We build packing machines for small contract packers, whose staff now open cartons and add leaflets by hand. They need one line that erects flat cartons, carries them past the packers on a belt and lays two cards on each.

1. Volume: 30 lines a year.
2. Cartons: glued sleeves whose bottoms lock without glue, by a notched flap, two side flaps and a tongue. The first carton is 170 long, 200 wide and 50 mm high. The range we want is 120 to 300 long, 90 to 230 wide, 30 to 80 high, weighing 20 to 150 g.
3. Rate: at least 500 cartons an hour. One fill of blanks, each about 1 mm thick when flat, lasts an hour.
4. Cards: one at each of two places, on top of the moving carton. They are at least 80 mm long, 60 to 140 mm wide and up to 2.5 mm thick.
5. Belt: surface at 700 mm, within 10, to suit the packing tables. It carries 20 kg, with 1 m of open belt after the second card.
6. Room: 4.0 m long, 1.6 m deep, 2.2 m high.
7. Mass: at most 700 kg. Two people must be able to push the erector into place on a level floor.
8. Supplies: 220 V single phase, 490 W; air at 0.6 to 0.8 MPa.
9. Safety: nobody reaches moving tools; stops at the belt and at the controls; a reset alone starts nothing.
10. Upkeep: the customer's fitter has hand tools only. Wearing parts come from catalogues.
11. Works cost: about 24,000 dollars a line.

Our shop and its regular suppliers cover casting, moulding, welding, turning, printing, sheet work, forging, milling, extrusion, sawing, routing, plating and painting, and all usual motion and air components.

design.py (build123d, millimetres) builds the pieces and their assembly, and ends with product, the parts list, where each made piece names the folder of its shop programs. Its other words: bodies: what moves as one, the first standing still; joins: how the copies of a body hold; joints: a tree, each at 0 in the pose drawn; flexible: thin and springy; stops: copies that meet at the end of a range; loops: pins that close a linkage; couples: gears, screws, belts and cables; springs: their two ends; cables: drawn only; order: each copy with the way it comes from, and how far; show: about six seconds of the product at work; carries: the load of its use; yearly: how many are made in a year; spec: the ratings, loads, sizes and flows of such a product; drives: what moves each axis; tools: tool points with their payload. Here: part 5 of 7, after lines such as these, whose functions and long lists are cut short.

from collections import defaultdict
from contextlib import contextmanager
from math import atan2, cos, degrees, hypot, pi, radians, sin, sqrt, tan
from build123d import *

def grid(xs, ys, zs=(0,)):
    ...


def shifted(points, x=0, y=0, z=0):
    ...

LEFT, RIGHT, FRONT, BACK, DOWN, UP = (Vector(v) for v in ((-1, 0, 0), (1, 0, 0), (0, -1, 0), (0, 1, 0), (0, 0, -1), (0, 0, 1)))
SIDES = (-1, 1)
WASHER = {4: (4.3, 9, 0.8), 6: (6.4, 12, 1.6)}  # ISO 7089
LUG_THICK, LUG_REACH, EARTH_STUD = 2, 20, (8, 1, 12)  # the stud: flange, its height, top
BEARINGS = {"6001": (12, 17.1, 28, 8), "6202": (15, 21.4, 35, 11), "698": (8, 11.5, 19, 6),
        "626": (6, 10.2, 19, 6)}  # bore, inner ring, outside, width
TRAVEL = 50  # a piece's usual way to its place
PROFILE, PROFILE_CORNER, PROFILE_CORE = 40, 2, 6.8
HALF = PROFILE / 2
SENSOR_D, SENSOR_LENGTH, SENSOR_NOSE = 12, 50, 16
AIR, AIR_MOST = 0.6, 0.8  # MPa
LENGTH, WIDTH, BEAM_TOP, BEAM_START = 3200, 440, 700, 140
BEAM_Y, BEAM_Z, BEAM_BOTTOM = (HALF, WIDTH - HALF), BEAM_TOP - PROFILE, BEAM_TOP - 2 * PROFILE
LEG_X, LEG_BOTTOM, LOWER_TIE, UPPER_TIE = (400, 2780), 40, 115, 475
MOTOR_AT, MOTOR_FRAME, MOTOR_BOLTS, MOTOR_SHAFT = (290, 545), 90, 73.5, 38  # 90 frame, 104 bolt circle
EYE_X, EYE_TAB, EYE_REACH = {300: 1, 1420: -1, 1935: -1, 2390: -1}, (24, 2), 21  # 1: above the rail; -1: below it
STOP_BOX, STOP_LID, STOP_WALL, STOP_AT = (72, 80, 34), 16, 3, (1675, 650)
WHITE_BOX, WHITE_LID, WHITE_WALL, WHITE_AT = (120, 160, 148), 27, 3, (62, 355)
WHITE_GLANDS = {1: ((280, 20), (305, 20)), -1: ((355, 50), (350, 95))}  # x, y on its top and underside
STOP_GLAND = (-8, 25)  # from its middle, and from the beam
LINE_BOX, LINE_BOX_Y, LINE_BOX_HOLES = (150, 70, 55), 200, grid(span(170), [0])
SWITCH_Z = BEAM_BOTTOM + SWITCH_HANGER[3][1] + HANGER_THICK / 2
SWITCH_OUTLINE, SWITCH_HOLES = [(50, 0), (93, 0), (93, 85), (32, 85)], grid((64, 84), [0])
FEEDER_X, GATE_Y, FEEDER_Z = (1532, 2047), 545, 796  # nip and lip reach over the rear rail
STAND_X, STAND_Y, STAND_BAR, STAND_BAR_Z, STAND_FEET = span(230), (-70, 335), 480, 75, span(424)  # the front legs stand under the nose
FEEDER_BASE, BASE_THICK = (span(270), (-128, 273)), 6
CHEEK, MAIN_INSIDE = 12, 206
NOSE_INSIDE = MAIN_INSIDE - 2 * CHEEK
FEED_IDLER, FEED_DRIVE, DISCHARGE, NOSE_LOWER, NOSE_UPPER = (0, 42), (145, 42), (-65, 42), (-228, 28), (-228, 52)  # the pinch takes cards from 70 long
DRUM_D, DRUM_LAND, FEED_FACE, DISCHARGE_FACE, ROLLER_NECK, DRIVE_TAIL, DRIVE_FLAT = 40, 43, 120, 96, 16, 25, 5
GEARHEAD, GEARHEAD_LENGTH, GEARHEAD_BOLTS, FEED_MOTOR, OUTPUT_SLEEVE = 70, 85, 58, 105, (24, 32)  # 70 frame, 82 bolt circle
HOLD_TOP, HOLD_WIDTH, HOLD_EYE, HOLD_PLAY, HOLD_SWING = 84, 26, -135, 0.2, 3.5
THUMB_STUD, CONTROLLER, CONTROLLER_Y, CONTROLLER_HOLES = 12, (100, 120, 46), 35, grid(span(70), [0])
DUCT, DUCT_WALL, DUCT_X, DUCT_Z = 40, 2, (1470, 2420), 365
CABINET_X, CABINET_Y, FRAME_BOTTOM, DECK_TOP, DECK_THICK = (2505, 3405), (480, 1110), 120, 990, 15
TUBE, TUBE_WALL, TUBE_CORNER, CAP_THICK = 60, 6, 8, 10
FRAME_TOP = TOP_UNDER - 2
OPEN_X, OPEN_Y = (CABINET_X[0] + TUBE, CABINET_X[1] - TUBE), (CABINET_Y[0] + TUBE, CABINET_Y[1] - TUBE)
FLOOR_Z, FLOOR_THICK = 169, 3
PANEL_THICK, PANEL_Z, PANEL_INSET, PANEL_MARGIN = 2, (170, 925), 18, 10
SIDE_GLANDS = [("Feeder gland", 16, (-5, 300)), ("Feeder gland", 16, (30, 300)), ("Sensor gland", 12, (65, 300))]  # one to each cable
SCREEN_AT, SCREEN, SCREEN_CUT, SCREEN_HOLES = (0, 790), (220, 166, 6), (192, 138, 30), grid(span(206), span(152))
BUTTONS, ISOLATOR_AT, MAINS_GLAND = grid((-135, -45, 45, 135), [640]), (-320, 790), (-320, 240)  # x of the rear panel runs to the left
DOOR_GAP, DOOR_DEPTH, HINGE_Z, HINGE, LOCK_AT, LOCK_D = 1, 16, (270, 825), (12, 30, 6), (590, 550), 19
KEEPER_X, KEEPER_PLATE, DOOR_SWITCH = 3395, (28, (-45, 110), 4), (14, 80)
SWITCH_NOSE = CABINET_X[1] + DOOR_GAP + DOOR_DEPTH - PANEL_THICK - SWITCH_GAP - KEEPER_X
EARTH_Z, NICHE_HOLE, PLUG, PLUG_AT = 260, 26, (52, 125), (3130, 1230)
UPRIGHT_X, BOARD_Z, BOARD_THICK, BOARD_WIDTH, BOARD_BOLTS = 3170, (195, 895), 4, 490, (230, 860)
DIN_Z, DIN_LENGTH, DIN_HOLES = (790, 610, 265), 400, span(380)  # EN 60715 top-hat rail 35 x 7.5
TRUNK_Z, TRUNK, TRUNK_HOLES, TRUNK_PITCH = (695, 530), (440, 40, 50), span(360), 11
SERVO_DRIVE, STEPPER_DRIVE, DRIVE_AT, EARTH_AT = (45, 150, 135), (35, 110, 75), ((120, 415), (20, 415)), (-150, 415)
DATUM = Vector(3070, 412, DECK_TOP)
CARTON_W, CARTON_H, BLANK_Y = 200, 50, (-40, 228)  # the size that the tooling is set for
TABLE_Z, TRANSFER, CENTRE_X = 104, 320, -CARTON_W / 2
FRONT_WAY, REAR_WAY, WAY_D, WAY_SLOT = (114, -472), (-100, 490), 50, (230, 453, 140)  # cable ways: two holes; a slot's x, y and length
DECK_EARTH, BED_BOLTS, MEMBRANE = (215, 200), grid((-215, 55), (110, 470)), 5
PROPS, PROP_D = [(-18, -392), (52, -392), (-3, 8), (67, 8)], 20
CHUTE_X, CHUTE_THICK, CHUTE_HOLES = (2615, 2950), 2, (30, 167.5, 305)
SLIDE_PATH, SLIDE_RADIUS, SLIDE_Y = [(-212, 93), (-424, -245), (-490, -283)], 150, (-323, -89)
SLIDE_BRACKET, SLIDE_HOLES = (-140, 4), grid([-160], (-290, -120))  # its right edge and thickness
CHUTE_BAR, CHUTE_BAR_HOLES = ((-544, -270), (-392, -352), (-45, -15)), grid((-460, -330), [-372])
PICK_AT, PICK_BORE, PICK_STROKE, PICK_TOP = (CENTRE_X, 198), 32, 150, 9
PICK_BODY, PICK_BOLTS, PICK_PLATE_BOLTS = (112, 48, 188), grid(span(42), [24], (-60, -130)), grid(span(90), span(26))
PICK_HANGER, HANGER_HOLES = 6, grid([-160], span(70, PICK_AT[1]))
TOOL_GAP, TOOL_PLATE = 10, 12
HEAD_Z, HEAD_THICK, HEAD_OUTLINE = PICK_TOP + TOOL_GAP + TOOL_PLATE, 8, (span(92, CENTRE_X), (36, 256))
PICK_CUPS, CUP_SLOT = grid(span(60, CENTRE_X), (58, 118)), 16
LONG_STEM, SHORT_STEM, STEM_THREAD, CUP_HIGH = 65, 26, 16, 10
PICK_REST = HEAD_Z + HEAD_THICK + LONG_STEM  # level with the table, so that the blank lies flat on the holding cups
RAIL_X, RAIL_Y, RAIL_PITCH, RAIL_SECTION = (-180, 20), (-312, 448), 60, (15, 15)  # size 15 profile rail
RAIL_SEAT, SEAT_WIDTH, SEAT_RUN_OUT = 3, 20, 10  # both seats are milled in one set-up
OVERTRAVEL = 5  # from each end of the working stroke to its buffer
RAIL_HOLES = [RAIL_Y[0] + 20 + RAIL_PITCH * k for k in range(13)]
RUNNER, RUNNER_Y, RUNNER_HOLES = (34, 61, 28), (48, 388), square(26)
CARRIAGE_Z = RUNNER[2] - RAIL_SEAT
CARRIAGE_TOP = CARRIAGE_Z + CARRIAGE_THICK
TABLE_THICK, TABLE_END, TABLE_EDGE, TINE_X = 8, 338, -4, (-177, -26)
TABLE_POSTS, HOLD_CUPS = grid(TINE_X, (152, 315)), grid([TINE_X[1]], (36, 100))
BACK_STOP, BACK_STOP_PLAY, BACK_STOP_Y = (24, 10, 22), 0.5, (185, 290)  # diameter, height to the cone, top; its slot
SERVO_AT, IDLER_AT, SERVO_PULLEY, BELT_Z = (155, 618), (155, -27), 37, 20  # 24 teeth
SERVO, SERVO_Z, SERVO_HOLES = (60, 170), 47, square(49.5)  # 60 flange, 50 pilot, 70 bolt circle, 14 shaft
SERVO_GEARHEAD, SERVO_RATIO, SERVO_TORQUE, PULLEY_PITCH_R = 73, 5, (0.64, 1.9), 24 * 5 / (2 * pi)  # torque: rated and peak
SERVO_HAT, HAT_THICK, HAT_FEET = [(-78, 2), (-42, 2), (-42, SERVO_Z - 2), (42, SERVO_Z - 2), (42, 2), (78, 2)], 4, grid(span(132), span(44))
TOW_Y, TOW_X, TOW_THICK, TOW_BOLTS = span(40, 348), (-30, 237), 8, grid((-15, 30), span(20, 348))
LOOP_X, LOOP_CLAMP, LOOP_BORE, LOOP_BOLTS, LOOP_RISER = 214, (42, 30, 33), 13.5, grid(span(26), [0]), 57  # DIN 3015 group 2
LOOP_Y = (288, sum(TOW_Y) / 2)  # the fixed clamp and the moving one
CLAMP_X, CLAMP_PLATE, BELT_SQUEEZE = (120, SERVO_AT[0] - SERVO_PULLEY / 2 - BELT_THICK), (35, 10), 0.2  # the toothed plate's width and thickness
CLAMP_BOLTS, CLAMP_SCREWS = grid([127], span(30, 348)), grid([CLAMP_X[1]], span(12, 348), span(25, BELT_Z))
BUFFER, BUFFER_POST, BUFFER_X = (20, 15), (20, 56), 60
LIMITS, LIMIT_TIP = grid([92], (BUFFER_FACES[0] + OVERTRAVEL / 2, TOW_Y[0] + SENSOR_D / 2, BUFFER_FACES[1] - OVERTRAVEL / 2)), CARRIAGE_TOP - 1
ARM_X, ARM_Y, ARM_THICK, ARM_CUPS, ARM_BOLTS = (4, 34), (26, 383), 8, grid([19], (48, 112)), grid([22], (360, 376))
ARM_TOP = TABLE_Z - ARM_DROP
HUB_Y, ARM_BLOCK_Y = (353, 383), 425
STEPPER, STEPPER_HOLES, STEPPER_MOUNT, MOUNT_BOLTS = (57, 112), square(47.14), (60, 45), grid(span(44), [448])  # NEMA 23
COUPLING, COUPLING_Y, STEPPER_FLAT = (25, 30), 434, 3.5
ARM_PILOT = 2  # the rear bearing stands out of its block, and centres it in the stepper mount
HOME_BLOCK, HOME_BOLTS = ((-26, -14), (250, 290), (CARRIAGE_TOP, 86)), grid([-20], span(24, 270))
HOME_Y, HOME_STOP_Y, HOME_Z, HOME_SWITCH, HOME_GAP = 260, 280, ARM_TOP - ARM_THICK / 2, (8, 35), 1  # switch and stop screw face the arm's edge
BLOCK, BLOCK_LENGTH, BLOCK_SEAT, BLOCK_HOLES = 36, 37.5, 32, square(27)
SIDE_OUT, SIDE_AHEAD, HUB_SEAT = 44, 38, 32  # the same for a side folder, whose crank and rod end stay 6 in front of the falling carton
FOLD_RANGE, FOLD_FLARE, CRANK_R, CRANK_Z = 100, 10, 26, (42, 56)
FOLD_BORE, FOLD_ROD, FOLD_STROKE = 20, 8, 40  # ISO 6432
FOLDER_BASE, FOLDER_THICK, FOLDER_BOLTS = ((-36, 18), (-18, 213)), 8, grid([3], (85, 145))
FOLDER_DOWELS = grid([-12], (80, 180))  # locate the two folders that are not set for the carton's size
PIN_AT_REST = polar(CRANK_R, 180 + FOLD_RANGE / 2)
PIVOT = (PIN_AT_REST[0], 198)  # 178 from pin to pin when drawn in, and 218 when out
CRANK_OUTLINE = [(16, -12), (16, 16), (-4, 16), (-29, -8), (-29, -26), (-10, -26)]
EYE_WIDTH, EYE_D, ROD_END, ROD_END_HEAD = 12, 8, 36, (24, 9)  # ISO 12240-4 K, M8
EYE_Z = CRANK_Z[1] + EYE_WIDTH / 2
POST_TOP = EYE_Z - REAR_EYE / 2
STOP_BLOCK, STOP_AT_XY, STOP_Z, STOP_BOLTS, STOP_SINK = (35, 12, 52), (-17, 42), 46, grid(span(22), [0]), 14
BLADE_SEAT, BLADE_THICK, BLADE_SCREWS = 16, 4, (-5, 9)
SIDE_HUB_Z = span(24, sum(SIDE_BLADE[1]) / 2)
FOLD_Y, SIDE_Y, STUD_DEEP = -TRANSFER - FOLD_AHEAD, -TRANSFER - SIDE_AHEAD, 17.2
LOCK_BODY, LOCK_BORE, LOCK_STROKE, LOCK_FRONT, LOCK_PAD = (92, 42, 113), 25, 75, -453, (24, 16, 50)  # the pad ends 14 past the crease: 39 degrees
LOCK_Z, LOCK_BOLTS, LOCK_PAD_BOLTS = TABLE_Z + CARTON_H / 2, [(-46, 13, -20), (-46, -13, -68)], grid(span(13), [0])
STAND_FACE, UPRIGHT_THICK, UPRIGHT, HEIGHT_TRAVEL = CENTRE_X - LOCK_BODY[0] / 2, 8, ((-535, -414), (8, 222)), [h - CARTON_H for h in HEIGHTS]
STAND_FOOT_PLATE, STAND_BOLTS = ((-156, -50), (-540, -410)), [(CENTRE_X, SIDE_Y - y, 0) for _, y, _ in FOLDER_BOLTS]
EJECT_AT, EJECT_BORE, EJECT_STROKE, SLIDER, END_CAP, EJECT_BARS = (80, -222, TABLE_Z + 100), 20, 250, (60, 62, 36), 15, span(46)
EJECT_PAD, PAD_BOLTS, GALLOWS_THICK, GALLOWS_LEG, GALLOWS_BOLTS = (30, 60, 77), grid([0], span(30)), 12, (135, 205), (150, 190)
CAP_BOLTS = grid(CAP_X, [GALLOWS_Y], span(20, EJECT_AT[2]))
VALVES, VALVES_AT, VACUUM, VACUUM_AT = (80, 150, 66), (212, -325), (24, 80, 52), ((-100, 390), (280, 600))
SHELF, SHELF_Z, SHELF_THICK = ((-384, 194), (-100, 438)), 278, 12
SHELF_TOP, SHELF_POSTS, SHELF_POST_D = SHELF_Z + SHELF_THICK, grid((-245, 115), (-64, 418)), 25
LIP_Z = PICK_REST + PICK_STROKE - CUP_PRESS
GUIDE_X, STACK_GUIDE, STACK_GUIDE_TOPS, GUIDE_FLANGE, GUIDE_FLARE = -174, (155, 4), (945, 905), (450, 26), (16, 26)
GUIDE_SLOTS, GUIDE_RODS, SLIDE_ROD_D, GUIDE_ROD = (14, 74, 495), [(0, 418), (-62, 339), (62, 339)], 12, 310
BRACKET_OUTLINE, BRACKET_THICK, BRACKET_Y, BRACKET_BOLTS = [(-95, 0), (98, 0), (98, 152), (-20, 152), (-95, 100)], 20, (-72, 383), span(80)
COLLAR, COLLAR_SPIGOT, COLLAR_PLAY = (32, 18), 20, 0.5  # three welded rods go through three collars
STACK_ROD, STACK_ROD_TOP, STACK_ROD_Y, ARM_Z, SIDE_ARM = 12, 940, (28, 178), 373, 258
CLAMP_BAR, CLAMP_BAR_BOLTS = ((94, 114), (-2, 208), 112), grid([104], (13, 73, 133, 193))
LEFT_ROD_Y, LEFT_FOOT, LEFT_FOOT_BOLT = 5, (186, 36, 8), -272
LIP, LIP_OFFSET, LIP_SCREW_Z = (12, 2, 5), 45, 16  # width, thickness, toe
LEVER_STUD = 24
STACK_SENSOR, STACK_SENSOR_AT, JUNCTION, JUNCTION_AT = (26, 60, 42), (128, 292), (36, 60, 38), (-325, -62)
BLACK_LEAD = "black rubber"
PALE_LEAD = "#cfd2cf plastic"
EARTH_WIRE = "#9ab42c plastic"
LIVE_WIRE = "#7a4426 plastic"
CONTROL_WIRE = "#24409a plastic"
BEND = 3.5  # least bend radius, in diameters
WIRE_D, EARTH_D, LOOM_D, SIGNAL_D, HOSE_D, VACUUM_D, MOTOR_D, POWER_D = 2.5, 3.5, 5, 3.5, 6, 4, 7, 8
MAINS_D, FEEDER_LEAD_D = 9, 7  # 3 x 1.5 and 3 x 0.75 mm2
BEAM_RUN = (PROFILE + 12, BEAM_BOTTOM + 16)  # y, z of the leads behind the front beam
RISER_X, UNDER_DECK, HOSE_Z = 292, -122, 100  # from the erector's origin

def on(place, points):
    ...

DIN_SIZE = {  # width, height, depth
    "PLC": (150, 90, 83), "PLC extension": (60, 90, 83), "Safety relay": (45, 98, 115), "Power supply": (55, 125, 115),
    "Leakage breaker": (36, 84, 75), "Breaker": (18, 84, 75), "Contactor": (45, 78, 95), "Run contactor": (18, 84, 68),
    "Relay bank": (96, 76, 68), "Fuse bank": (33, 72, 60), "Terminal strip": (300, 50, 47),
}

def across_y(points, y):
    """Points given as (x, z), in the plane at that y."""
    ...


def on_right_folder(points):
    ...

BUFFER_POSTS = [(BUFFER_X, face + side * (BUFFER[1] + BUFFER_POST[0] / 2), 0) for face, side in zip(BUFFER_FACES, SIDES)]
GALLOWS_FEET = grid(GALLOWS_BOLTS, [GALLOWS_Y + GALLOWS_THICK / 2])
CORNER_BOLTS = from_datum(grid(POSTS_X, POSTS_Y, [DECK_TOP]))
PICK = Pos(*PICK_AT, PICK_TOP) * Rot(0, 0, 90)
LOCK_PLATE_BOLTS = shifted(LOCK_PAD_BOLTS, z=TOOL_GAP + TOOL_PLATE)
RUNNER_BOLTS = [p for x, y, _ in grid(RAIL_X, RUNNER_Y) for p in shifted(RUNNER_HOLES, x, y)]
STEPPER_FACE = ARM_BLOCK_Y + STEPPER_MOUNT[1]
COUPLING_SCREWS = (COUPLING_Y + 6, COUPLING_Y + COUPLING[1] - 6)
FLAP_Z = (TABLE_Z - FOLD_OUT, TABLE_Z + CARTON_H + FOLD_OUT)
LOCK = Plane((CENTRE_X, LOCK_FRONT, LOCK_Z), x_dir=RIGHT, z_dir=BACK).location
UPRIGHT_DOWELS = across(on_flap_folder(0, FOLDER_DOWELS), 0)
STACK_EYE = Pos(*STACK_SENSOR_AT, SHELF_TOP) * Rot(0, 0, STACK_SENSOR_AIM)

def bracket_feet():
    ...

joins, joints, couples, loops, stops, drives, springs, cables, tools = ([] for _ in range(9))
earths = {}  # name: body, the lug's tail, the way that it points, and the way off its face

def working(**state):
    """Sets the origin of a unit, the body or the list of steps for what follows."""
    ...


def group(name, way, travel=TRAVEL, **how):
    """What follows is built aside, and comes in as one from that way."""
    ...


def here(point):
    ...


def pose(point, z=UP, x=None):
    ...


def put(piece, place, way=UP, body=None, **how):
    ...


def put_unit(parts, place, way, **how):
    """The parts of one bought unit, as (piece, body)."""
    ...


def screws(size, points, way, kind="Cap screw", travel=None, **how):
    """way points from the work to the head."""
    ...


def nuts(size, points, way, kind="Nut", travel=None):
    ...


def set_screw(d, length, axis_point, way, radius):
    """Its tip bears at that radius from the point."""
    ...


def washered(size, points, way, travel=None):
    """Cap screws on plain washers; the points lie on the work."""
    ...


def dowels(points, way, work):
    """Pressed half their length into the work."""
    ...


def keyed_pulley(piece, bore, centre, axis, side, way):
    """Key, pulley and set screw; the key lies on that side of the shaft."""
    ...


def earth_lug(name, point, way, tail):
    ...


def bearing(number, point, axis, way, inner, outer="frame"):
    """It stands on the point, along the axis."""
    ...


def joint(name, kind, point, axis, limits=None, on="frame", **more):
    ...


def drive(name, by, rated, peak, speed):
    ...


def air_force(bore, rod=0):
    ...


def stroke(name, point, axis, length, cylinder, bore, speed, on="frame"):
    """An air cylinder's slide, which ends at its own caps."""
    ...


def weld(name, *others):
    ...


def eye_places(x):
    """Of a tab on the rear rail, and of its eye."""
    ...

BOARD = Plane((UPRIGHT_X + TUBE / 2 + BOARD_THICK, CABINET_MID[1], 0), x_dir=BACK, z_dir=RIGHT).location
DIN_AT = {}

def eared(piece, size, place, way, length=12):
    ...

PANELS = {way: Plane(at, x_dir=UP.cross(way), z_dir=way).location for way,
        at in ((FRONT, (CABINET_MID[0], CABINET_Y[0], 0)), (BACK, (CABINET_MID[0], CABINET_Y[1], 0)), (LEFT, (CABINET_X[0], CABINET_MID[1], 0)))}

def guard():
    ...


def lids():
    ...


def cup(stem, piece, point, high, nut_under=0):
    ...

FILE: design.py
def pick():
    with group("pick cylinder", DOWN, 80):
        cylinder = put_unit([("Pick cylinder", "frame"), ("Pick slide", "pick")], PICK, UP)
        put("Pick hanger", Pos(), LEFT)
        screws("M8x16", [p + LEFT * PICK_HANGER for p in on(PICK, PICK_BOLTS)], LEFT)
    screws("M8x20", shifted(HANGER_HOLES, z=-DECK_THICK - PICK_HANGER), DOWN, travel=160)
    with working(body="pick"):
        with group("pick head", UP):
            put("Pick head", Pos(0, 0, HEAD_Z))
            cups = [cup("Long stem", "Large cup", point, LONG_STEM, HEAD_THICK) for point in shifted(PICK_CUPS, z=HEAD_Z + HEAD_THICK)]
        screws("M6x16", [(p.X, p.Y, HEAD_Z + HEAD_THICK) for p in on(PICK, PICK_PLATE_BOLTS)], UP)
    stroke("pick", (*PICK_AT, PICK_TOP), UP, PICK_STROKE, cylinder, PICK_BORE, 300)
    tools.append({"on": cups[0], "at": here((CENTRE_X, 88, PICK_REST)), "payload_kg": 0.15})


def shaft_in_block(shaft, place, name, outer, pilot=0):
    """Shaft, bearings and block, built aside; place is on the block's open face."""
    way = (place * Pos(UP)).position - place.position
    with group(name + " bearings", way, 60):
        copy = put(shaft, place, body=name)
        rings = [bearing("6001", place.position + way * z, way, way * side, name, outer) for z,
                side in ((-pilot, -1), (BLOCK_SEAT - BEARINGS["6001"][3], 1))]
        housing = put("Bearing block", pose(place.position, way), way, outer, travel=150)
        for inner_ring, outer_ring in rings:
            joins.extend([[inner_ring, copy, "press"], [outer_ring, housing, "press"]])
    with working(body=outer):
        screws("M4x45", on(pose(place.position, way), shifted(BLOCK_HOLES, z=BLOCK_LENGTH)), way)


def arm_home():
    """The switch finds the arm's zero after each stop; the screw beside it keeps the arm from passing it."""
    put("Home block", Pos())
    screws("M5x25", shifted(HOME_BOLTS, z=CARRIAGE_Z), DOWN, "Countersunk screw")
    put("Home switch", pose((ARM_X[0] - HOME_GAP, HOME_Y, HOME_Z), RIGHT), LEFT)
    nuts("M8x1", [(HOME_BLOCK[0][0], HOME_Y, HOME_Z)], LEFT, "Thin nut")
    stop = set_screw(6, 40, (ARM_X[0], HOME_STOP_Y, HOME_Z), LEFT, 0)
    nuts("M6", [(HOME_BLOCK[0][0], HOME_STOP_Y, HOME_Z)], LEFT)
    return stop


def opening_arm(stop):
    arm = "opening arm"
    shaft_in_block("Arm shaft", pose((0, ARM_BLOCK_Y, TABLE_Z), FRONT), arm, "carriage", ARM_PILOT)
    put("Coupling", pose((0, COUPLING_Y, TABLE_Z), BACK, LEFT), BACK, arm)
    flange = pose((0, STEPPER_FACE, TABLE_Z), BACK)
    motor = put_unit([("Stepper motor", "carriage"), ("Stepper rotor", arm)], flange, BACK)
    screws("M4x16", on(flange, shifted(STEPPER_HOLES, z=5)), BACK, travel=130)
    with working(body=arm):
        for y, radius in zip(COUPLING_SCREWS, (DRIVE_FLAT, STEPPER_FLAT)):
            set_screw(4, 6, (0, y, TABLE_Z), UP, radius)
        with group("arm with cups", FRONT, 32):
            put("Arm hub", Pos(0, 0, TABLE_Z))
            bar = put("Opening arm", Pos(0, 0, ARM_TOP), DOWN)
            screws("M5x20", shifted(ARM_BOLTS, z=ARM_TOP - ARM_THICK), DOWN)
            for point in shifted(ARM_CUPS, z=ARM_TOP):
                cup("Short stem", "Small cup", point, SHORT_STEM, ARM_THICK)
        set_screw(6, 8, (0, HUB_Y[0] + 12, TABLE_Z), UP, DRIVE_FLAT)
    joint(arm, "hinge", (0, HUB_Y[1], TABLE_Z), FRONT, (0, 90), on="carriage")
    stops.append({"joint": arm, "at": 0, "between": [bar, stop]})
    drive(arm, motor, 2.4, 3, 180)  # running, and holding


def deck_posts():
    buffers = {}
    for point, way in zip(BUFFER_POSTS, (BACK, FRONT)):
        put("Buffer post", Pos(point))
        buffers[way] = put("Buffer", pose(Vector(point) + way * BUFFER_POST[0] / 2 + UP * (CARRIAGE_TOP + TOW_THICK / 2), way), way)
    screws("M8x30", shifted(BUFFER_POSTS, z=-DECK_THICK), DOWN)
    for point in SHELF_POSTS:
        put("Magazine post", Pos(point))
    screws("M8x35", shifted(SHELF_POSTS, z=-DECK_THICK), DOWN)
    return buffers


def loop_clamp(y, z):
    put("Loop clamp", Pos(LOOP_X, y, z))
    screws("M6x35", shifted(LOOP_BOLTS, LOOP_X, y, z + LOOP_CLAMP[2] - 7), UP)

def transfer(buffers):
    for x in RAIL_X:
        put("Guide rail", Pos(x, 0, -RAIL_SEAT))
        screws("M4x20", grid([x], RAIL_HOLES, [RAIL_SECTION[1] - 5 - RAIL_SEAT]), UP)
        for y in RUNNER_Y:  # run on over the rail's rear end
            put("Runner", Pos(x, y, -RAIL_SEAT), None, "carriage", path=[(0, RAIL_Y[1] + RUNNER[1] / 2 + 1 - y, 0), (0, 0, TRAVEL)])
    with working(body="carriage"):
        with group("carriage", UP, 120):
            put("Carriage", Pos(0, 0, CARRIAGE_Z))
            put("Stepper mount", Pos())
            screws("M6x30", shifted(MOUNT_BOLTS, z=CARRIAGE_Z), DOWN, "Countersunk screw")
            home_stop = arm_home()
            for point in TABLE_POSTS:
                put("Table post", Pos(*point[:2], CARRIAGE_TOP))
            screws("M6x30", shifted(TABLE_POSTS, z=CARRIAGE_Z), DOWN, "Countersunk screw")
            for point in shifted(HOLD_CUPS, z=CARRIAGE_TOP):
                cup("Long stem", "Large cup", point, LONG_STEM)
        screws("M4x20", shifted(RUNNER_BOLTS, z=CARRIAGE_TOP), UP)
    servo = Pos(*SERVO_AT, SERVO_Z)
    with group("servo", UP):
        put("Servo stool", Pos(*SERVO_AT))
        motor = put_unit([("Servo motor", "frame"), ("Servo output", "servo")], servo, UP)
        for point in on(servo, shifted(SERVO_HOLES, z=7)):
            screws("M5x16", [point], UP, path=[(0, 0, 18), (20 * (point.X - SERVO_AT[0]) / SERVO_HOLES[-1][0], 0, 0)])
        nuts("M5", on(servo, shifted(SERVO_HOLES, z=-HAT_THICK)), DOWN)
        with working(body="servo"):
            pulley = keyed_pulley("Servo pulley", 14, Vector(*SERVO_AT, BELT_Z), UP, FRONT, DOWN)
    washered("M6x16", shifted(HAT_FEET, *SERVO_AT, HAT_THICK), UP)
    idler, _ = put_unit([("Idler pulley", "transfer idler"), ("Idler sleeve", "frame")], Pos(*IDLER_AT, BELT_Z), UP)
    screws("M8x50", [(*IDLER_AT, 2 * BELT_Z - 2)], UP)
    belt = put("Transfer belt", Pos(0, 0, BELT_Z), None, in_place="wound")  # endless, laid on while the stool is slid forward
    with working(body="carriage"):
        put("Belt clamp", Pos())
        clamp = put("Clamp plate", Pos(), None, path=[(10, 0, 0), (0, 0, TRAVEL)])
        screws("M5x20", shifted(CLAMP_SCREWS, x=CLAMP_PLATE[1]), RIGHT)
    for point in LIMITS:
        put("Proximity switch", Pos(*point[:2], LIMIT_TIP), travel=70)
    nuts("M12x1", LIMITS, UP, "Thin nut", travel=45)
    with working(body="carriage"):
        with group("tow arm", UP, 120):
            tow = put("Tow arm", Pos(0, 0, CARRIAGE_TOP))
            put("Loop riser", Pos(LOOP_X, LOOP_Y[1], CARRIAGE_TOP + TOW_THICK))
            screws("M6x20", shifted(LOOP_BOLTS, LOOP_X, LOOP_Y[1], CARRIAGE_TOP), DOWN, "Countersunk screw")
            loop_clamp(LOOP_Y[1], CARRIAGE_TOP + TOW_THICK + LOOP_RISER)
        screws("M6x20", shifted(TOW_BOLTS, z=CARRIAGE_TOP + TOW_THICK), UP)
        screws("M5x16", shifted(CLAMP_BOLTS, z=CARRIAGE_TOP + TOW_THICK), UP)
        opening_arm(home_stop)
        with group("table", UP):
            table = put("Carton table", Pos(0, 0, TABLE_Z))
            back_stops = grid(TINE_X, [BLANK_Y[1] + BACK_STOP_PLAY + BACK_STOP[0] / 2], [TABLE_Z])
            for point in back_stops:
                put("Back stop", Pos(point))
            washered("M6x20", shifted(back_stops, z=-TABLE_THICK), DOWN)
        screws("M6x20", shifted(TABLE_POSTS, z=TABLE_Z), UP, "Countersunk screw")
    loop_clamp(LOOP_Y[0], 0)
    for way, end in ((BACK, TRANSFER + OVERTRAVEL), (FRONT, -OVERTRAVEL)):
        stops.append({"joint": "carriage", "at": end, "between": [tow, buffers[way]]})
    joint("carriage", "slide", (CENTRE_X, RUNNER_Y[0], CARRIAGE_Z), FRONT, (-OVERTRAVEL, TRANSFER + OVERTRAVEL))
    joint("servo", "hinge", (*SERVO_AT, BELT_Z), UP)
    joint("transfer idler", "hinge", (*IDLER_AT, BELT_Z), UP)
    couples.append({"follows": "servo", "drive": "carriage", "ratio": degrees(1 / PULLEY_PITCH_R), "between": [pulley, clamp], "belt": belt})
    couples.append({"follows": "transfer idler", "drive": "servo", "between": [idler, pulley], "belt": belt})
    drive("carriage", motor, *[round(0.95 * SERVO_RATIO * torque * 1000 / PULLEY_PITCH_R) for torque in SERVO_TORQUE], 500)
    tools.append({"on": table, "at": here((CENTRE_X, 85, TABLE_Z)), "payload_kg": 0.15})


def folder(name, origin, inward, along):
    """One folder; along runs up its shaft from the base. A mirrored one has its flat pieces turned over."""
    side = along == UP
    kind, seat, hand = ("Side" if side else "Flap"), (HUB_SEAT if side else BLADE_SEAT), inward.cross(FRONT).dot(along)
    origin, axis = Vector(origin), FRONT.cross(inward)
    open_in = inward * cos(radians(FOLD_FLARE)) + FRONT * sin(radians(FOLD_FLARE))
    open_forward = FRONT * cos(radians(FOLD_FLARE)) - inward * sin(radians(FOLD_FLARE))

    def at(x, y, z=0):
        return origin + inward * x + FRONT * y + along * z

    def flat(low, high, x_dir):
        return pose(at(0, 0, low if hand > 0 else high), along * hand, x_dir)

    def on_shaft(piece, z):
        with working(body=name):
            hub = put(piece, flat(*z, open_in), along, travel=130)
            set_screw(5, 8, at(0, 0, sum(z) / 2), open_forward, DRIVE_FLAT)
        return hub

    put("Folder base", flat(-FOLDER_THICK, 0, inward))
    shaft_in_block(kind + " shaft", pose(origin, along, open_forward.cross(along)), name, "frame")
    crank = on_shaft("Crank", CRANK_Z)
    stop_at = pose(at(*STOP_AT_XY), along, inward)
    put("Stop block", stop_at, along, travel=70)
    screws("M4x45", on(stop_at, shifted(STOP_BOLTS, z=STOP_BLOCK[2] - STOP_SINK)), along)
    closed = -CRANK_OUTLINE[3][0]
    stop = screws("M6x30", [at(STOP_AT_XY[0], closed + 30, STOP_Z)], FRONT, "Set screw")[0]
    nuts("M6", [at(STOP_AT_XY[0], STOP_AT_XY[1] + STOP_BLOCK[1] / 2, STOP_Z)], FRONT)
    screws("M8x25", [at(*PIVOT, STUD_DEEP)], along, "Set screw")  # a stud
    put("Pivot post", pose(at(*PIVOT), along), along)
    barrel, rod = name + " cylinder", name + " stroke"
    with group(barrel, along):
        cylinder = put_unit([("Flap cylinder", barrel), ("Flap piston", rod)], pose(at(*PIVOT, EYE_Z), along, BACK), UP)
        put("Nut M8", pose(at(PIN_AT_REST[0], PIN_AT_REST[1] + ROD_END, EYE_Z), FRONT, inward), BACK, rod, travel=40)
        put("Flap rod end", pose(at(*PIN_AT_REST[:2], EYE_Z), along, BACK), BACK, rod)
    put("Pivot screw", pose(at(*PIVOT, POST_TOP), along), along)
    put("Shoulder screw", pose(at(*PIN_AT_REST[:2], CRANK_Z[1]), along), along, name)
    if side:
        on_shaft("Blade hub", SIDE_HUB_Z)
    with working(body=name):
        normal, middle = open_forward.cross(along), at(0, 0, sum(SIDE_HUB_Z if side else CRANK_Z) / 2)
        put(kind + " blade", pose(origin + open_in * (seat + (normal.dot(open_in) < 0) * BLADE_THICK), normal, open_forward), open_in)
        screws("M4x10", [middle + open_in * (seat + BLADE_THICK) + open_forward * y for y in BLADE_SCREWS], open_in, "Button screw")
    joint(name, "hinge", origin, axis, (0, FOLD_RANGE))
    joint(barrel, "hinge", at(*PIVOT, EYE_Z), axis)
    joint(rod, "slide", at(*PIVOT, EYE_Z), FRONT, on=barrel)
    loops.append({"between": [rod, name], "at": here(at(*PIN_AT_REST[:2], EYE_Z)), "axis": tuple(axis)})
    stops.append({"joint": name, "at": FOLD_RANGE, "between": [crank, stop]})
    torque = air_force(FOLD_BORE, FOLD_ROD) * -PIN_AT_REST[0] / 1000  # the rod pulls the blade shut; least at the stroke's ends
    drive(name, cylinder, round(torque, 1), round(torque * AIR_MOST / AIR, 1), 340)
    return [at(x, y) for x, y, _ in FOLDER_BOLTS]


def folding_station():
    with group("left folder", UP):
        bolts = folder("left folder", (-CARTON_W - SIDE_OUT, SIDE_Y, FOLDER_THICK), RIGHT, UP)
    put("Nut plate", Pos(bolts[0].X, 0, -DECK_THICK), FRONT, travel=150)
    screws("M6x30", bolts, UP)
    with group("centre stand", UP, 240):
        foot = put("Upright foot", Pos())
        dowels(shifted(UPRIGHT_DOWELS, x=STAND_FACE), RIGHT, weld(put("Folder upright", Pos(STAND_FACE, 0, 0)), foot))
        outside = STAND_FACE - UPRIGHT_THICK
        for k, (name, inward) in enumerate((("notch folder", UP), ("tongue folder", DOWN))):
            with group(name, RIGHT, 90):
                bolts = folder(name, (STAND_FACE + FOLDER_THICK, FOLD_Y, FLAP_Z[k]), inward, RIGHT)
            screws(("M6x16", "M6x25")[k], bolts, RIGHT)
        screws("M6", [(outside, p.Y, p.Z) for p in bolts], LEFT, "Washer")
        nuts("M6", [(outside - WASHER[6][2], p.Y, p.Z) for p in bolts], LEFT)
        with group("lock pusher", FRONT, 220):
            cylinder = put_unit([("Lock cylinder", "frame"), ("Lock slide", "lock pusher")], LOCK, UP)
            with working(body="lock pusher"):
                put("Lock pad", LOCK * Pos(0, 0, TOOL_GAP + TOOL_PLATE), BACK)
                screws("M4x30", on(LOCK, shifted(LOCK_PLATE_BOLTS, z=22)), BACK, travel=60)
        washered("M6x20", [(outside, p.Y, p.Z) for p in on(LOCK, LOCK_BOLTS)], LEFT)
        stroke("lock pusher", LOCK.position, BACK, LOCK_STROKE, cylinder, LOCK_BORE, 200)
    put("Stand strap", Pos(CENTRE_X, 0, -DECK_THICK), FRONT, travel=150)
    screws("M6x30", shifted(STAND_BOLTS, z=-DECK_THICK - FOLDER_THICK), DOWN)
    with group("right folder", UP, 170):
        bolts = folder("right folder", (SIDE_OUT, SIDE_Y, FOLDER_THICK), LEFT, UP)
    screws("M6x20", bolts, UP)


def ejector():
    with group("ejector", UP, 240):
        cylinder = put_unit([("Ejector cylinder", "frame"), ("Ejector slider", "ejector")], Pos(EJECT_AT), UP)
        with working(body="ejector"):
            pad = Pos(EJECT_AT) * Pos(0, 0, -SLIDER[2] / 2)
            put("Eject pad", pad, DOWN)
            screws("M5x50", on(pad, shifted(PAD_BOLTS, z=-41)), DOWN, travel=95)
        put("Ejector gallows", Pos(), BACK)
        screws("M5x20", shifted(CAP_BOLTS, y=GALLOWS_THICK), BACK)
    screws("M6x30", shifted(GALLOWS_FEET, z=-DECK_THICK), DOWN)
    stroke("ejector", EJECT_AT, LEFT, EJECT_STROKE, cylinder, EJECT_BORE, 400)
    eared("Valve terminal", VALVES, pose((*VALVES_AT, 0), UP, FRONT), UP)
    for at in VACUUM_AT:
        eared("Vacuum generator", VACUUM, Pos(*at), UP)


def magazine():
    with group("magazine plate", UP, 90):
        put("Magazine plate", Pos(0, 0, SHELF_TOP))
        eared("Junction box", JUNCTION, pose((*JUNCTION_AT, SHELF_Z), DOWN, BACK), DOWN)
        eared("Stack sensor", STACK_SENSOR, STACK_EYE, UP)
    screws("M8x30", shifted(SHELF_POSTS, z=SHELF_TOP), UP, "Countersunk screw")
    for k, (piece, outward) in enumerate((("Front stack guide", FRONT), ("Rear stack guide", BACK))):
        turn = Rot(0, 0, 180 * k)
        guide_at, bracket_at = Pos(GUIDE_X, BLANK_Y[k], 0) * turn, Pos(GUIDE_X, BRACKET_Y[k], 0) * turn
        with group(piece.lower(), UP, 80):
            guide = put(piece, guide_at)
            for point in on(guide_at, across_y(GUIDE_RODS, -STACK_GUIDE[1])):
                weld(put("Guide rod", pose(point, outward), outward), guide)
            lip = guide_at * Pos((LIP_OFFSET, -LIP_OFFSET)[k], 0, LIP_Z)
            put("Guide lip", lip, outward)
            screws("M4x6", on(lip, [(0, -STACK_GUIDE[1] - LIP[1], LIP_SCREW_Z)]), outward, "Button screw")
            faces = on(bracket_at, across_y(GUIDE_RODS, -BRACKET_THICK))
            with group(piece.lower() + " bracket", outward, GUIDE_ROD):
                bracket = put("Guide bracket", bracket_at * Pos(0, 0, SHELF_TOP))
                for point in faces:
                    joins.append([put("Rod collar", pose(point, outward, UP.cross(outward)), outward), bracket, "press"])
            clamps = [point + outward * COLLAR[1] / 2 for point in faces]
            put("Clamp lever", pose(clamps[0] + UP * (SLIDE_ROD_D / 2 + LEVER_STUD), UP, LEFT))
            for point in clamps[1:]:
                set_screw(6, 10, point, UP, SLIDE_ROD_D / 2)
        screws("M8x30", shifted(bracket_feet()[2 * k:2 * k + 2], z=SHELF_Z), DOWN, "Hex bolt", path=[(0, 0, -34), tuple(outward * 150)])
    with group("right rods", UP, 80):
        put("Clamp bar", Pos(0, 0, SHELF_TOP))
        for y, way in zip(STACK_ROD_Y, (RIGHT, LEFT)):
            with group(f"right rod {y}", LEFT, SIDE_ARM):
                rod = Pos(CARTON_H + STACK_ROD / 2, y, LIP_Z)
                upright = put("Stack rod", rod)
                weld(put("Side arm", pose((CARTON_H + STACK_ROD, y, ARM_Z), RIGHT), RIGHT), upright)
                put("Rod lip", rod, DOWN)
                screws("M4x10", on(rod, [(0, 0, -LIP[1])]), DOWN, "Button screw")
            put("Clamp lever", pose((sum(CLAMP_BAR[0]) / 2, y, ARM_Z + SLIDE_ROD_D / 2 + LEVER_STUD), UP, RIGHT))
    screws("M8x30", shifted(CLAMP_BAR_BOLTS, z=SHELF_Z), DOWN, "Hex bolt", path=[(0, 0, -34), (160, 0, 0)])
    with group("left rod", UP, 700):
        rod = pose((-CARTON_W - STACK_ROD / 2, LEFT_ROD_Y, LIP_Z), UP)
        upright = put("Stack rod", rod)
        weld(put("Left rod foot", Pos(-CARTON_W - STACK_ROD, LEFT_ROD_Y, SHELF_TOP), LEFT), upright)
        put("Rod lip", rod * Rot(0, 0, 180), DOWN)
        screws("M4x10", on(rod, [(0, 0, -LIP[1])]), DOWN, "Button screw")
    washered("M6x20", [(LEFT_FOOT_BOLT, LEFT_ROD_Y, SHELF_TOP + LEFT_FOOT[2])], UP)


def erector():
    with working(origin=DATUM):
        put("Cabinet top", Pos(0, 0, -DECK_THICK))
        with group("deck", UP, 320):
            deck = put("Deck", Pos())
            with group("slide", DOWN, 130):
                slide = put("Chute slide", Pos())
                for y, way in ((SLIDE_Y[0] - CHUTE_THICK, FRONT), (SLIDE_Y[1], BACK)):
                    weld(put("Slide wall", Pos(0, y, 0), way), slide)
                weld(put("Slide bracket", Pos(0, 0, -DECK_THICK), RIGHT), slide)
            screws("M6x16", shifted(SLIDE_HOLES, z=-DECK_THICK - SLIDE_BRACKET[1]), DOWN)
            put("Chute bar", Pos(), DOWN)
            screws("M6x30", CHUTE_BAR_HOLES, UP)
            for piece, (x, y, *_) in (("Deck grommet", FRONT_WAY), ("Way seal", REAR_WAY), ("Slot seal", WAY_SLOT)):
                put(piece, Pos(x, y, 0))
            dowels(on_right_folder(FOLDER_DOWELS), UP, deck)
            earth_lug("deck", Vector(*DECK_EARTH, -DECK_THICK), DOWN, BACK)
            screws("M6x12", [(*DECK_EARTH, -DECK_THICK - LUG_THICK)], DOWN)
            joins.append([put("Pick seal", Pos()), deck, "glue"])
            pick()
            buffers = deck_posts()
        screws("M6x30", PROPS, UP, "Countersunk screw")
        screws("M10x45", CORNER_BOLTS, UP)
        screws("M8x30", BED_BOLTS, UP)
        transfer(buffers)
        folding_station()
        ejector()
    guard()
    with working(origin=DATUM):
        magazine()
    lids()


# ---- Cables and hoses

def to(x=None, y=None, z=None):
    """A corner that keeps the other coordinates of the one before."""
    return x, y, z


def lead(d, finish, *corners):
    """A cable through rounded corners. A number sets the radius of the corners after it.
    A body's name starts a run that is fixed to that body; between two runs the cable hangs in a loop."""
    runs, last, radius = [("frame", [], [])], None, BEND * d
    for corner in corners:
        if isinstance(corner, str):
            runs.append((corner, [], []))
        elif isinstance(corner, int):
            radius = corner
        else:
            point = Vector(*[new if new is not None else tuple(last)[k] for k, new in enumerate(corner)])
            if last is None or (point - last).length > 0.01:
                runs[-1][1].append(point)
                runs[-1][2].append(radius)
            last = point
    through = []
    for body, points, radii in [run for run in runs if run[1]]:
        legs = [b - a for a, b in zip(points, points[1:])]
        stations = [(points[0], legs[0])]
        for k, (corner, a, b) in enumerate(zip(points[1:], legs, legs[1:])):
            room = min((corner - stations[-1][0]).length - 0.5, b.length * (0.95 if k == len(legs) - 2 else 0.49))
            back = min(radii[k + 1] * tan(radians(a.get_angle(b)) / 2), room)
            if back > 0.1:
                stations += [(corner - a.normalized() * back, a), (corner + b.normalized() * back, b)]
        through += [[body, here(point), tuple(round(v, 4) for v in way.normalized())] for point, way in stations + [(points[-1], legs[-1])]]
    cables.append({"d": d, "finish": finish, "through": through})
    return through


def board_wires():
    """Each end is a device and its upper (1) or lower (-1) terminals."""
    ends = {**DIN_AT, **{name: (*at, size[1] / 2) for name, at,
            size in zip(("Servo drive-1", "Stepper drive-1"), DRIVE_AT, (SERVO_DRIVE, STEPPER_DRIVE))}}
    lanes, taken = (*TRUNK_Z, DIN_Z[2] + 48), defaultdict(int)

    def stub(device, side):
        x, z, half = ends[device]
        taken[device, side] += 1
        shift = (0, 1, -1, 2, -2, 3)[taken[device, side] - 1] if not device.startswith(("Breaker", "Run")) else 0
        lane = min((lane for lane in lanes if (lane - z) * side > 0), key=lambda lane: abs(lane - z))
        return (round(x / TRUNK_PITCH) + shift) * TRUNK_PITCH, z + side * half, lane

    links = [(LIVE_WIRE, LOOM_D, ("Leakage breaker-1", -1), (f"Breaker-{k}", -1)) for k in (1, 2, 3)] + [
        (LIVE_WIRE, LOOM_D, ("Breaker-1", 1), ("Power supply-1", -1)), (LIVE_WIRE, LOOM_D, ("Breaker-2", 1), ("Contactor-1", 1)),
            (LIVE_WIRE, LOOM_D, ("Breaker-3", 1), ("Contactor-1", 1)),
        (LIVE_WIRE, LOOM_D, ("Contactor-1", -1), ("Contactor-2", -1)), (LIVE_WIRE, LOOM_D, ("Contactor-2", -1), ("Servo drive-1", 1)),
            (LIVE_WIRE, LOOM_D, ("Contactor-2", -1), ("Run contactor-1", -1)),
        (LIVE_WIRE, LOOM_D, ("Run contactor-1", -1), ("Terminal strip-1", 1)), (CONTROL_WIRE, WIRE_D, ("Relay bank-1", 1), ("Run contactor-1", 1)),
        (CONTROL_WIRE, LOOM_D, ("Power supply-1", -1), ("Fuse bank-1", 1)), (CONTROL_WIRE, WIRE_D, ("Fuse bank-1", -1), ("PLC-1", -1)),
            (CONTROL_WIRE, WIRE_D, ("Fuse bank-1", -1), ("Safety relay-1", -1)),
        (CONTROL_WIRE, WIRE_D, ("Fuse bank-1", -1), ("Terminal strip-1", 1)), (CONTROL_WIRE, WIRE_D, ("Fuse bank-1", 1), ("Contactor-1", 1)),
        (CONTROL_WIRE, WIRE_D, ("Safety relay-1", -1), ("Contactor-1", 1)), (CONTROL_WIRE, WIRE_D, ("Safety relay-1", -1), ("Contactor-2", 1)),
            (CONTROL_WIRE, WIRE_D, ("Safety relay-1", -1), ("Terminal strip-1", 1)),
        (CONTROL_WIRE, WIRE_D, ("Contactor-2", 1), ("Stepper drive-1", 1)), (PALE_LEAD, LOOM_D, ("PLC-1", -1), ("Servo drive-1", 1)),
            (PALE_LEAD, LOOM_D, ("PLC-1", -1), ("Stepper drive-1", 1)),
        (PALE_LEAD, LOOM_D, ("PLC-1", -1), ("Terminal strip-1", 1)), (PALE_LEAD, LOOM_D, ("PLC extension-1", -1), ("PLC-1", -1)),
            (PALE_LEAD, LOOM_D, ("PLC extension-1", -1), ("Relay bank-1", 1)),
        (PALE_LEAD, LOOM_D, ("Relay bank-1", -1), ("Terminal strip-1", 1))]
    for k, (finish, d, a, b) in enumerate(links):
        (xa, za, lane_a), (xb, zb, lane_b) = stub(*a), stub(*b)
        side, depth, aside = (TRUNK[0] / 2 + 20) * (1 if xa + xb > 0 else -1), 16 + k % 4 * 5, (k % 3 - 1) * 6
        corners = [(xa, za), (xa, lane_a + aside)] + [(side, lane_a + aside), (side, lane_b + aside)] * (lane_a != lane_b) + [(xb, lane_b + aside),
                (xb, zb)]
        lead(d, finish, *on(BOARD, [(x, z, depth) for x, z in corners]))


def earth_wires():
    """Each piece of touchable metal has a wire of its own to the earth terminals."""
    def start(name):
        body, tail, way, off = earths[name]
        return [body] * (body != "frame") + [tail, tail + way * 14, tail + way * 30 + off * 16]

    def terminal(k):
        return device_front("Terminal strip-1", 140 - 9 * k)

    low, under_drives, rear_gap = FLOOR_Z + FLOOR_THICK + 16, DIN_Z[2] + 45, OPEN_Y[1] + 20
    ways = {
        "board": [to(z=under_drives), to(x=terminal(0).X + 45)],
        "frame": [],
        "deck": [to(z=FRAME_TOP - TUBE - 25), to(x=DATUM.X + RISER_X + 16), to(z=under_drives)],
        "door": ["frame", (CABINET_X[1] - 30, OPEN_Y[1] - 30, EARTH_Z + 30), to(x=CABINET_X[1] - 60)],
        "front panel": [to(z=low + 10), to(y=OPEN_Y[0] + 30)],
        "rear panel": [to(z=low + 10), to(y=OPEN_Y[1] - 20)],
        "left panel": [to(z=low + 10), to(x=OPEN_X[0] + 40), to(y=rear_gap), to(x=UPRIGHT_X + 80), to(y=OPEN_Y[1] - 35)],
    }
    for k, (name, way) in enumerate(ways.items()):
        end = terminal(k)
        lead(EARTH_D, EARTH_WIRE, *start(name), *way, to(y=end.Y), to(x=end.X + 30, z=end.Z), end)
    lead(EARTH_D, EARTH_WIRE, *start("conveyor"), to(y=LINE_BOX_Y + LINE_BOX[0] / 2))
    for k in range(len(FEEDER_X)):
        lead(EARTH_D, EARTH_WIRE, *start(f"feeder {k + 1}")[:2], to(x=controller(k).X, y=controller(k).Y + CONTROLLER[0] / 2))


def device_front(device, across=0):
    x, z, _ = DIN_AT[device]
    return on(BOARD, [(x + across, z, DIN_SIZE[device.rpartition("-")[0]][2])])[0]


def cabinet_wires():
    rear, left = PANELS[BACK], PANELS[LEFT]
    front_gap, rear_gap, riser = CABINET_Y[0] + 30, CABINET_Y[1] - 42, DATUM.X + RISER_X
    gland, isolator, screen, *buttons = on(rear, [(*MAINS_GLAND, 0), (*ISOLATOR_AT, -36), (*SCREEN_AT, -SCREEN_CUT[2] + PANEL_THICK),
            *shifted(BUTTONS, z=-36)])
    lead(MAINS_D, BLACK_LEAD, (*PLUG_AT, PLUG[0] / 2), to(x=gland.X), to(z=gland.Z), to(y=gland.Y - 80), to(x=riser + 18), to(z=isolator.Z),
            to(x=isolator.X), to(y=isolator.Y))
    breaker = device_front("Leakage breaker-1")
    lead(MOTOR_D, BLACK_LEAD, isolator + DOWN * 6, to(y=isolator.Y - 40), to(x=riser + 18, z=breaker.Z + 80), to(y=breaker.Y, z=breaker.Z), breaker)
    for k, (start, end) in enumerate(zip((screen, *buttons),
            (device_front("PLC-1", 40), device_front("PLC-1", 10), device_front("PLC-1", -20), device_front("Safety relay-1", 18),
            device_front("Safety relay-1")))):
        lead(LOOM_D, PALE_LEAD, start, to(y=start.Y - 45), to(z=700 + 8 * k), to(x=UPRIGHT_X - 110), to(x=UPRIGHT_X - 60, y=rear_gap),
                to(x=riser - 22), to(y=end.Y), to(z=end.Z), end)
    switch = Vector(KEEPER_X + SWITCH_NOSE - SENSOR_LENGTH, OPEN_Y[0] + DOOR_SWITCH[0], LOCK_AT[1] + DOOR_SWITCH[1])
    relay = device_front("Safety relay-1", -12)
    lead(SIGNAL_D, BLACK_LEAD, switch, to(x=switch.X - 25), to(z=relay.Z - 30), to(x=switch.X - 18, y=relay.Y), to(z=relay.Z), relay)
    duct = Vector(DUCT_X[1], GATE_Y + STAND_Y[1] + PROFILE, DUCT_Z)
    eye = on(eye_places(max(EYE_X))[1], [(0, 0, SENSOR_LENGTH - SENSOR_NOSE)])[0]
    for k, outlet in enumerate(on(left, [point for _, _, point in SIDE_GLANDS])):
        strip = device_front("Terminal strip-1", 12 * k - 116)
        inside = [strip, to(x=strip.X + 30 + 8 * k), to(y=front_gap + 8 * k), to(x=outlet.X + 110 - 12 * k), to(y=outlet.Y, z=outlet.Z),
                to(x=outlet.X - 52)]
        if k < 2:
            lead(FEEDER_LEAD_D, BLACK_LEAD, *inside, to(y=duct.Y + 6 * SIDES[k], z=duct.Z), to(x=FEEDER_X[k]), to(z=600), to(y=GATE_Y + 170),
                    to(x=controller(k).X, y=GATE_Y + 70), controller(k) + BACK * 35)
        else:
            lead(SIGNAL_D, BLACK_LEAD, *inside, to(y=WIDTH + 30), to(x=eye.X), to(z=eye.Z), eye)
    for k, x in enumerate(sorted(EYE_X)[1:3]):
        end = controller(k) + FRONT * 20
        beside_leg = (FEEDER_X[k], end.X)[k]
        lead(SIGNAL_D, BLACK_LEAD, (x, eye.Y, eye.Z), to(y=BEAM_Y[1]), to(x=beside_leg), to(y=GATE_Y + STAND_Y[0] + PROFILE), to(z=600),
                to(x=end.X), to(y=end.Y), end)


def controller(k, top=False):
    """The middle of a feeder controller's underside or top."""
    side = (1, -1)[k]
    return Vector(FEEDER_X[k] + side * (STAND_X[1] + HALF + CONTROLLER[2] / 2), GATE_Y + CONTROLLER_Y,
            FEEDER_Z - BASE_THICK - HALF + side * 22 + (1 if top else -1) * CONTROLLER[1] / 2)


def feeder_wires():
    for k, x in enumerate(FEEDER_X):
        box, top = controller(k), controller(k, True)
        for (y, z), inside, sag, dy in ((FEED_DRIVE, MAIN_INSIDE, 150, 15), (DISCHARGE, NOSE_INSIDE, (345, 300)[k], -38)):
            motor = Vector(x - inside / 2 - CHEEK - GEARHEAD_LENGTH - 32, GATE_Y + y, FEEDER_Z + z - GEARHEAD / 2 - 14)
            if k == 0 and y > 0:  # this one arches over the head, in front of the tower
                lead(LOOM_D + 1, BLACK_LEAD, 60, top + BACK * dy, to(z=FEEDER_Z + 120), (x + 125, GATE_Y - 75, FEEDER_Z + 175),
                        to(x=x - 40), (x - 140, GATE_Y - 75, FEEDER_Z + 110), to(y=GATE_Y + 40), (motor.X, GATE_Y + 70, motor.Z - 50),
                        to(y=motor.Y), motor)
                continue
            over = [to(z=motor.Z - sag + 200), to(y=WIDTH + 7), to(x=motor.X + 200, z=motor.Z - sag),
                    to(x=motor.X + 60)] if k == 0 and y < 0 else [to(z=motor.Z - sag)]
            lead(LOOM_D + 1, BLACK_LEAD, 60, box + BACK * dy, *over, to(x=motor.X, y=motor.Y, z=motor.Z - sag + (110 if len(over) > 1 else 0)), motor)
        eye = Vector(x, GATE_Y + HOLD_EYE, FEEDER_Z + HOLD_TOP + SENSOR_LENGTH - SENSOR_NOSE)
        lead(SIGNAL_D, BLACK_LEAD, 60, f"feeder {k + 1} hold-down", eye, to(z=eye.Z + 15), "frame", (x + (top.X - x) / 2, GATE_Y - 95, eye.Z + 45),
                (top.X, GATE_Y - 60, eye.Z + 25), to(y=top.Y, z=eye.Z - 5), top)

def conveyor_wires():
    box_x, box_top = LEG_X[1] - HALF - LINE_BOX[2] / 2, UPPER_TIE + LINE_BOX[1] / 2
    run_y, run_z = BEAM_RUN
    white_top, white_bottom = WHITE_AT[1] + WHITE_BOX[1] / 2, WHITE_AT[1] - WHITE_BOX[1] / 2
    switch_top, switch_bottom = (SWITCH_Z + z for z in (SWITCH_OUTLINE[2][1], 0))
    lead(LOOM_D, BLACK_LEAD, (box_x, LINE_BOX_Y - 55, box_top), to(z=box_top + 50), (box_x - 130, run_y, run_z - 40), (box_x - 230, run_y, run_z),
            to(x=STOP_AT[0] + 90), (STOP_AT[0] + 25, run_y, 590), (STOP_AT[0] + 24, -STOP_GLAND[1], 560), to(x=STOP_AT[0] + STOP_GLAND[0]),
            to(z=STOP_AT[1] - STOP_BOX[1] / 2))
    lead(POWER_D, BLACK_LEAD, (box_x, LINE_BOX_Y - 35, box_top), to(z=box_top + 60), (box_x - 130, run_y + 12, run_z - 45),
            (box_x - 230, run_y + 12, run_z), to(x=LEG_X[0] - 45), to(z=switch_top))
    lead(POWER_D, BLACK_LEAD, 30, (LEG_X[0] - 30, BEAM_Y[0] - 15, switch_bottom + 15), to(y=-26), (343, -12, 408), (312, -12, 325),
            (355, -14, white_bottom - 44), (*WHITE_GLANDS[-1][0], None), to(z=white_bottom))
    lead(POWER_D, BLACK_LEAD, 30, (*WHITE_GLANDS[-1][1], white_bottom), to(z=white_bottom - 56), (430, 150, 270), (405, 160, 410),
            (MOTOR_AT[0], WIDTH - 130, 410), to(z=MOTOR_AT[1] - MOTOR_FRAME / 2 - 25))
    tail, beyond = on(eye_places(min(EYE_X))[1], [(0, 0, SENSOR_LENGTH - SENSOR_NOSE + reach) for reach in (0, 22)])
    from_eye = [tail, beyond, (245, beyond.Y + 10, beyond.Z - 20)]
    from_line_box = [(box_x, LINE_BOX_Y + 55, box_top), to(z=box_top + 40), to(x=box_x - 60, y=WIDTH + 8), to(z=BEAM_TOP - 10), to(x=LEG_X[0]),
            (330, WIDTH + 8, BEAM_TOP + 25), (260, WIDTH - 40, 790)]
    for k, (x, start) in enumerate(((275, from_eye), (300, from_line_box))):  # the end eye's lead, and the white box's control lead
        lead(LOOM_D, PALE_LEAD, 25, *start, (235 + 25 * k, 300, 795 - 12 * k), (x - 8, 80, 780 - 2 * k), (x, -10, 735), (x + 8, -8, 635),
                (x + 30 - 15 * k, -8, 520), (*WHITE_GLANDS[1][k], white_top + 36), to(z=white_top))
    for k in range(3):  # spare length of these cables, coiled on the cross tie; drawn as loops of their own
        y, low = LINE_BOX_Y - 60 + 22 * k, UPPER_TIE - LINE_BOX[1] / 2
        lead(POWER_D, BLACK_LEAD, 45, (box_x - 12 * k + 12, y, low), to(z=low - 95 + 25 * k), to(y=25 + 12 * k), to(z=box_top + 45 + 10 * k),
                to(y=y + 60), to(z=box_top))


def from_strip(y):
    """From the terminal strip up to below the deck's slot, in the erector's frame."""
    strip = device_front("Terminal strip-1") - DATUM
    return [(strip.X, y, strip.Z), to(x=RISER_X), to(z=UNDER_DECK), to(x=WAY_SLOT[0])]
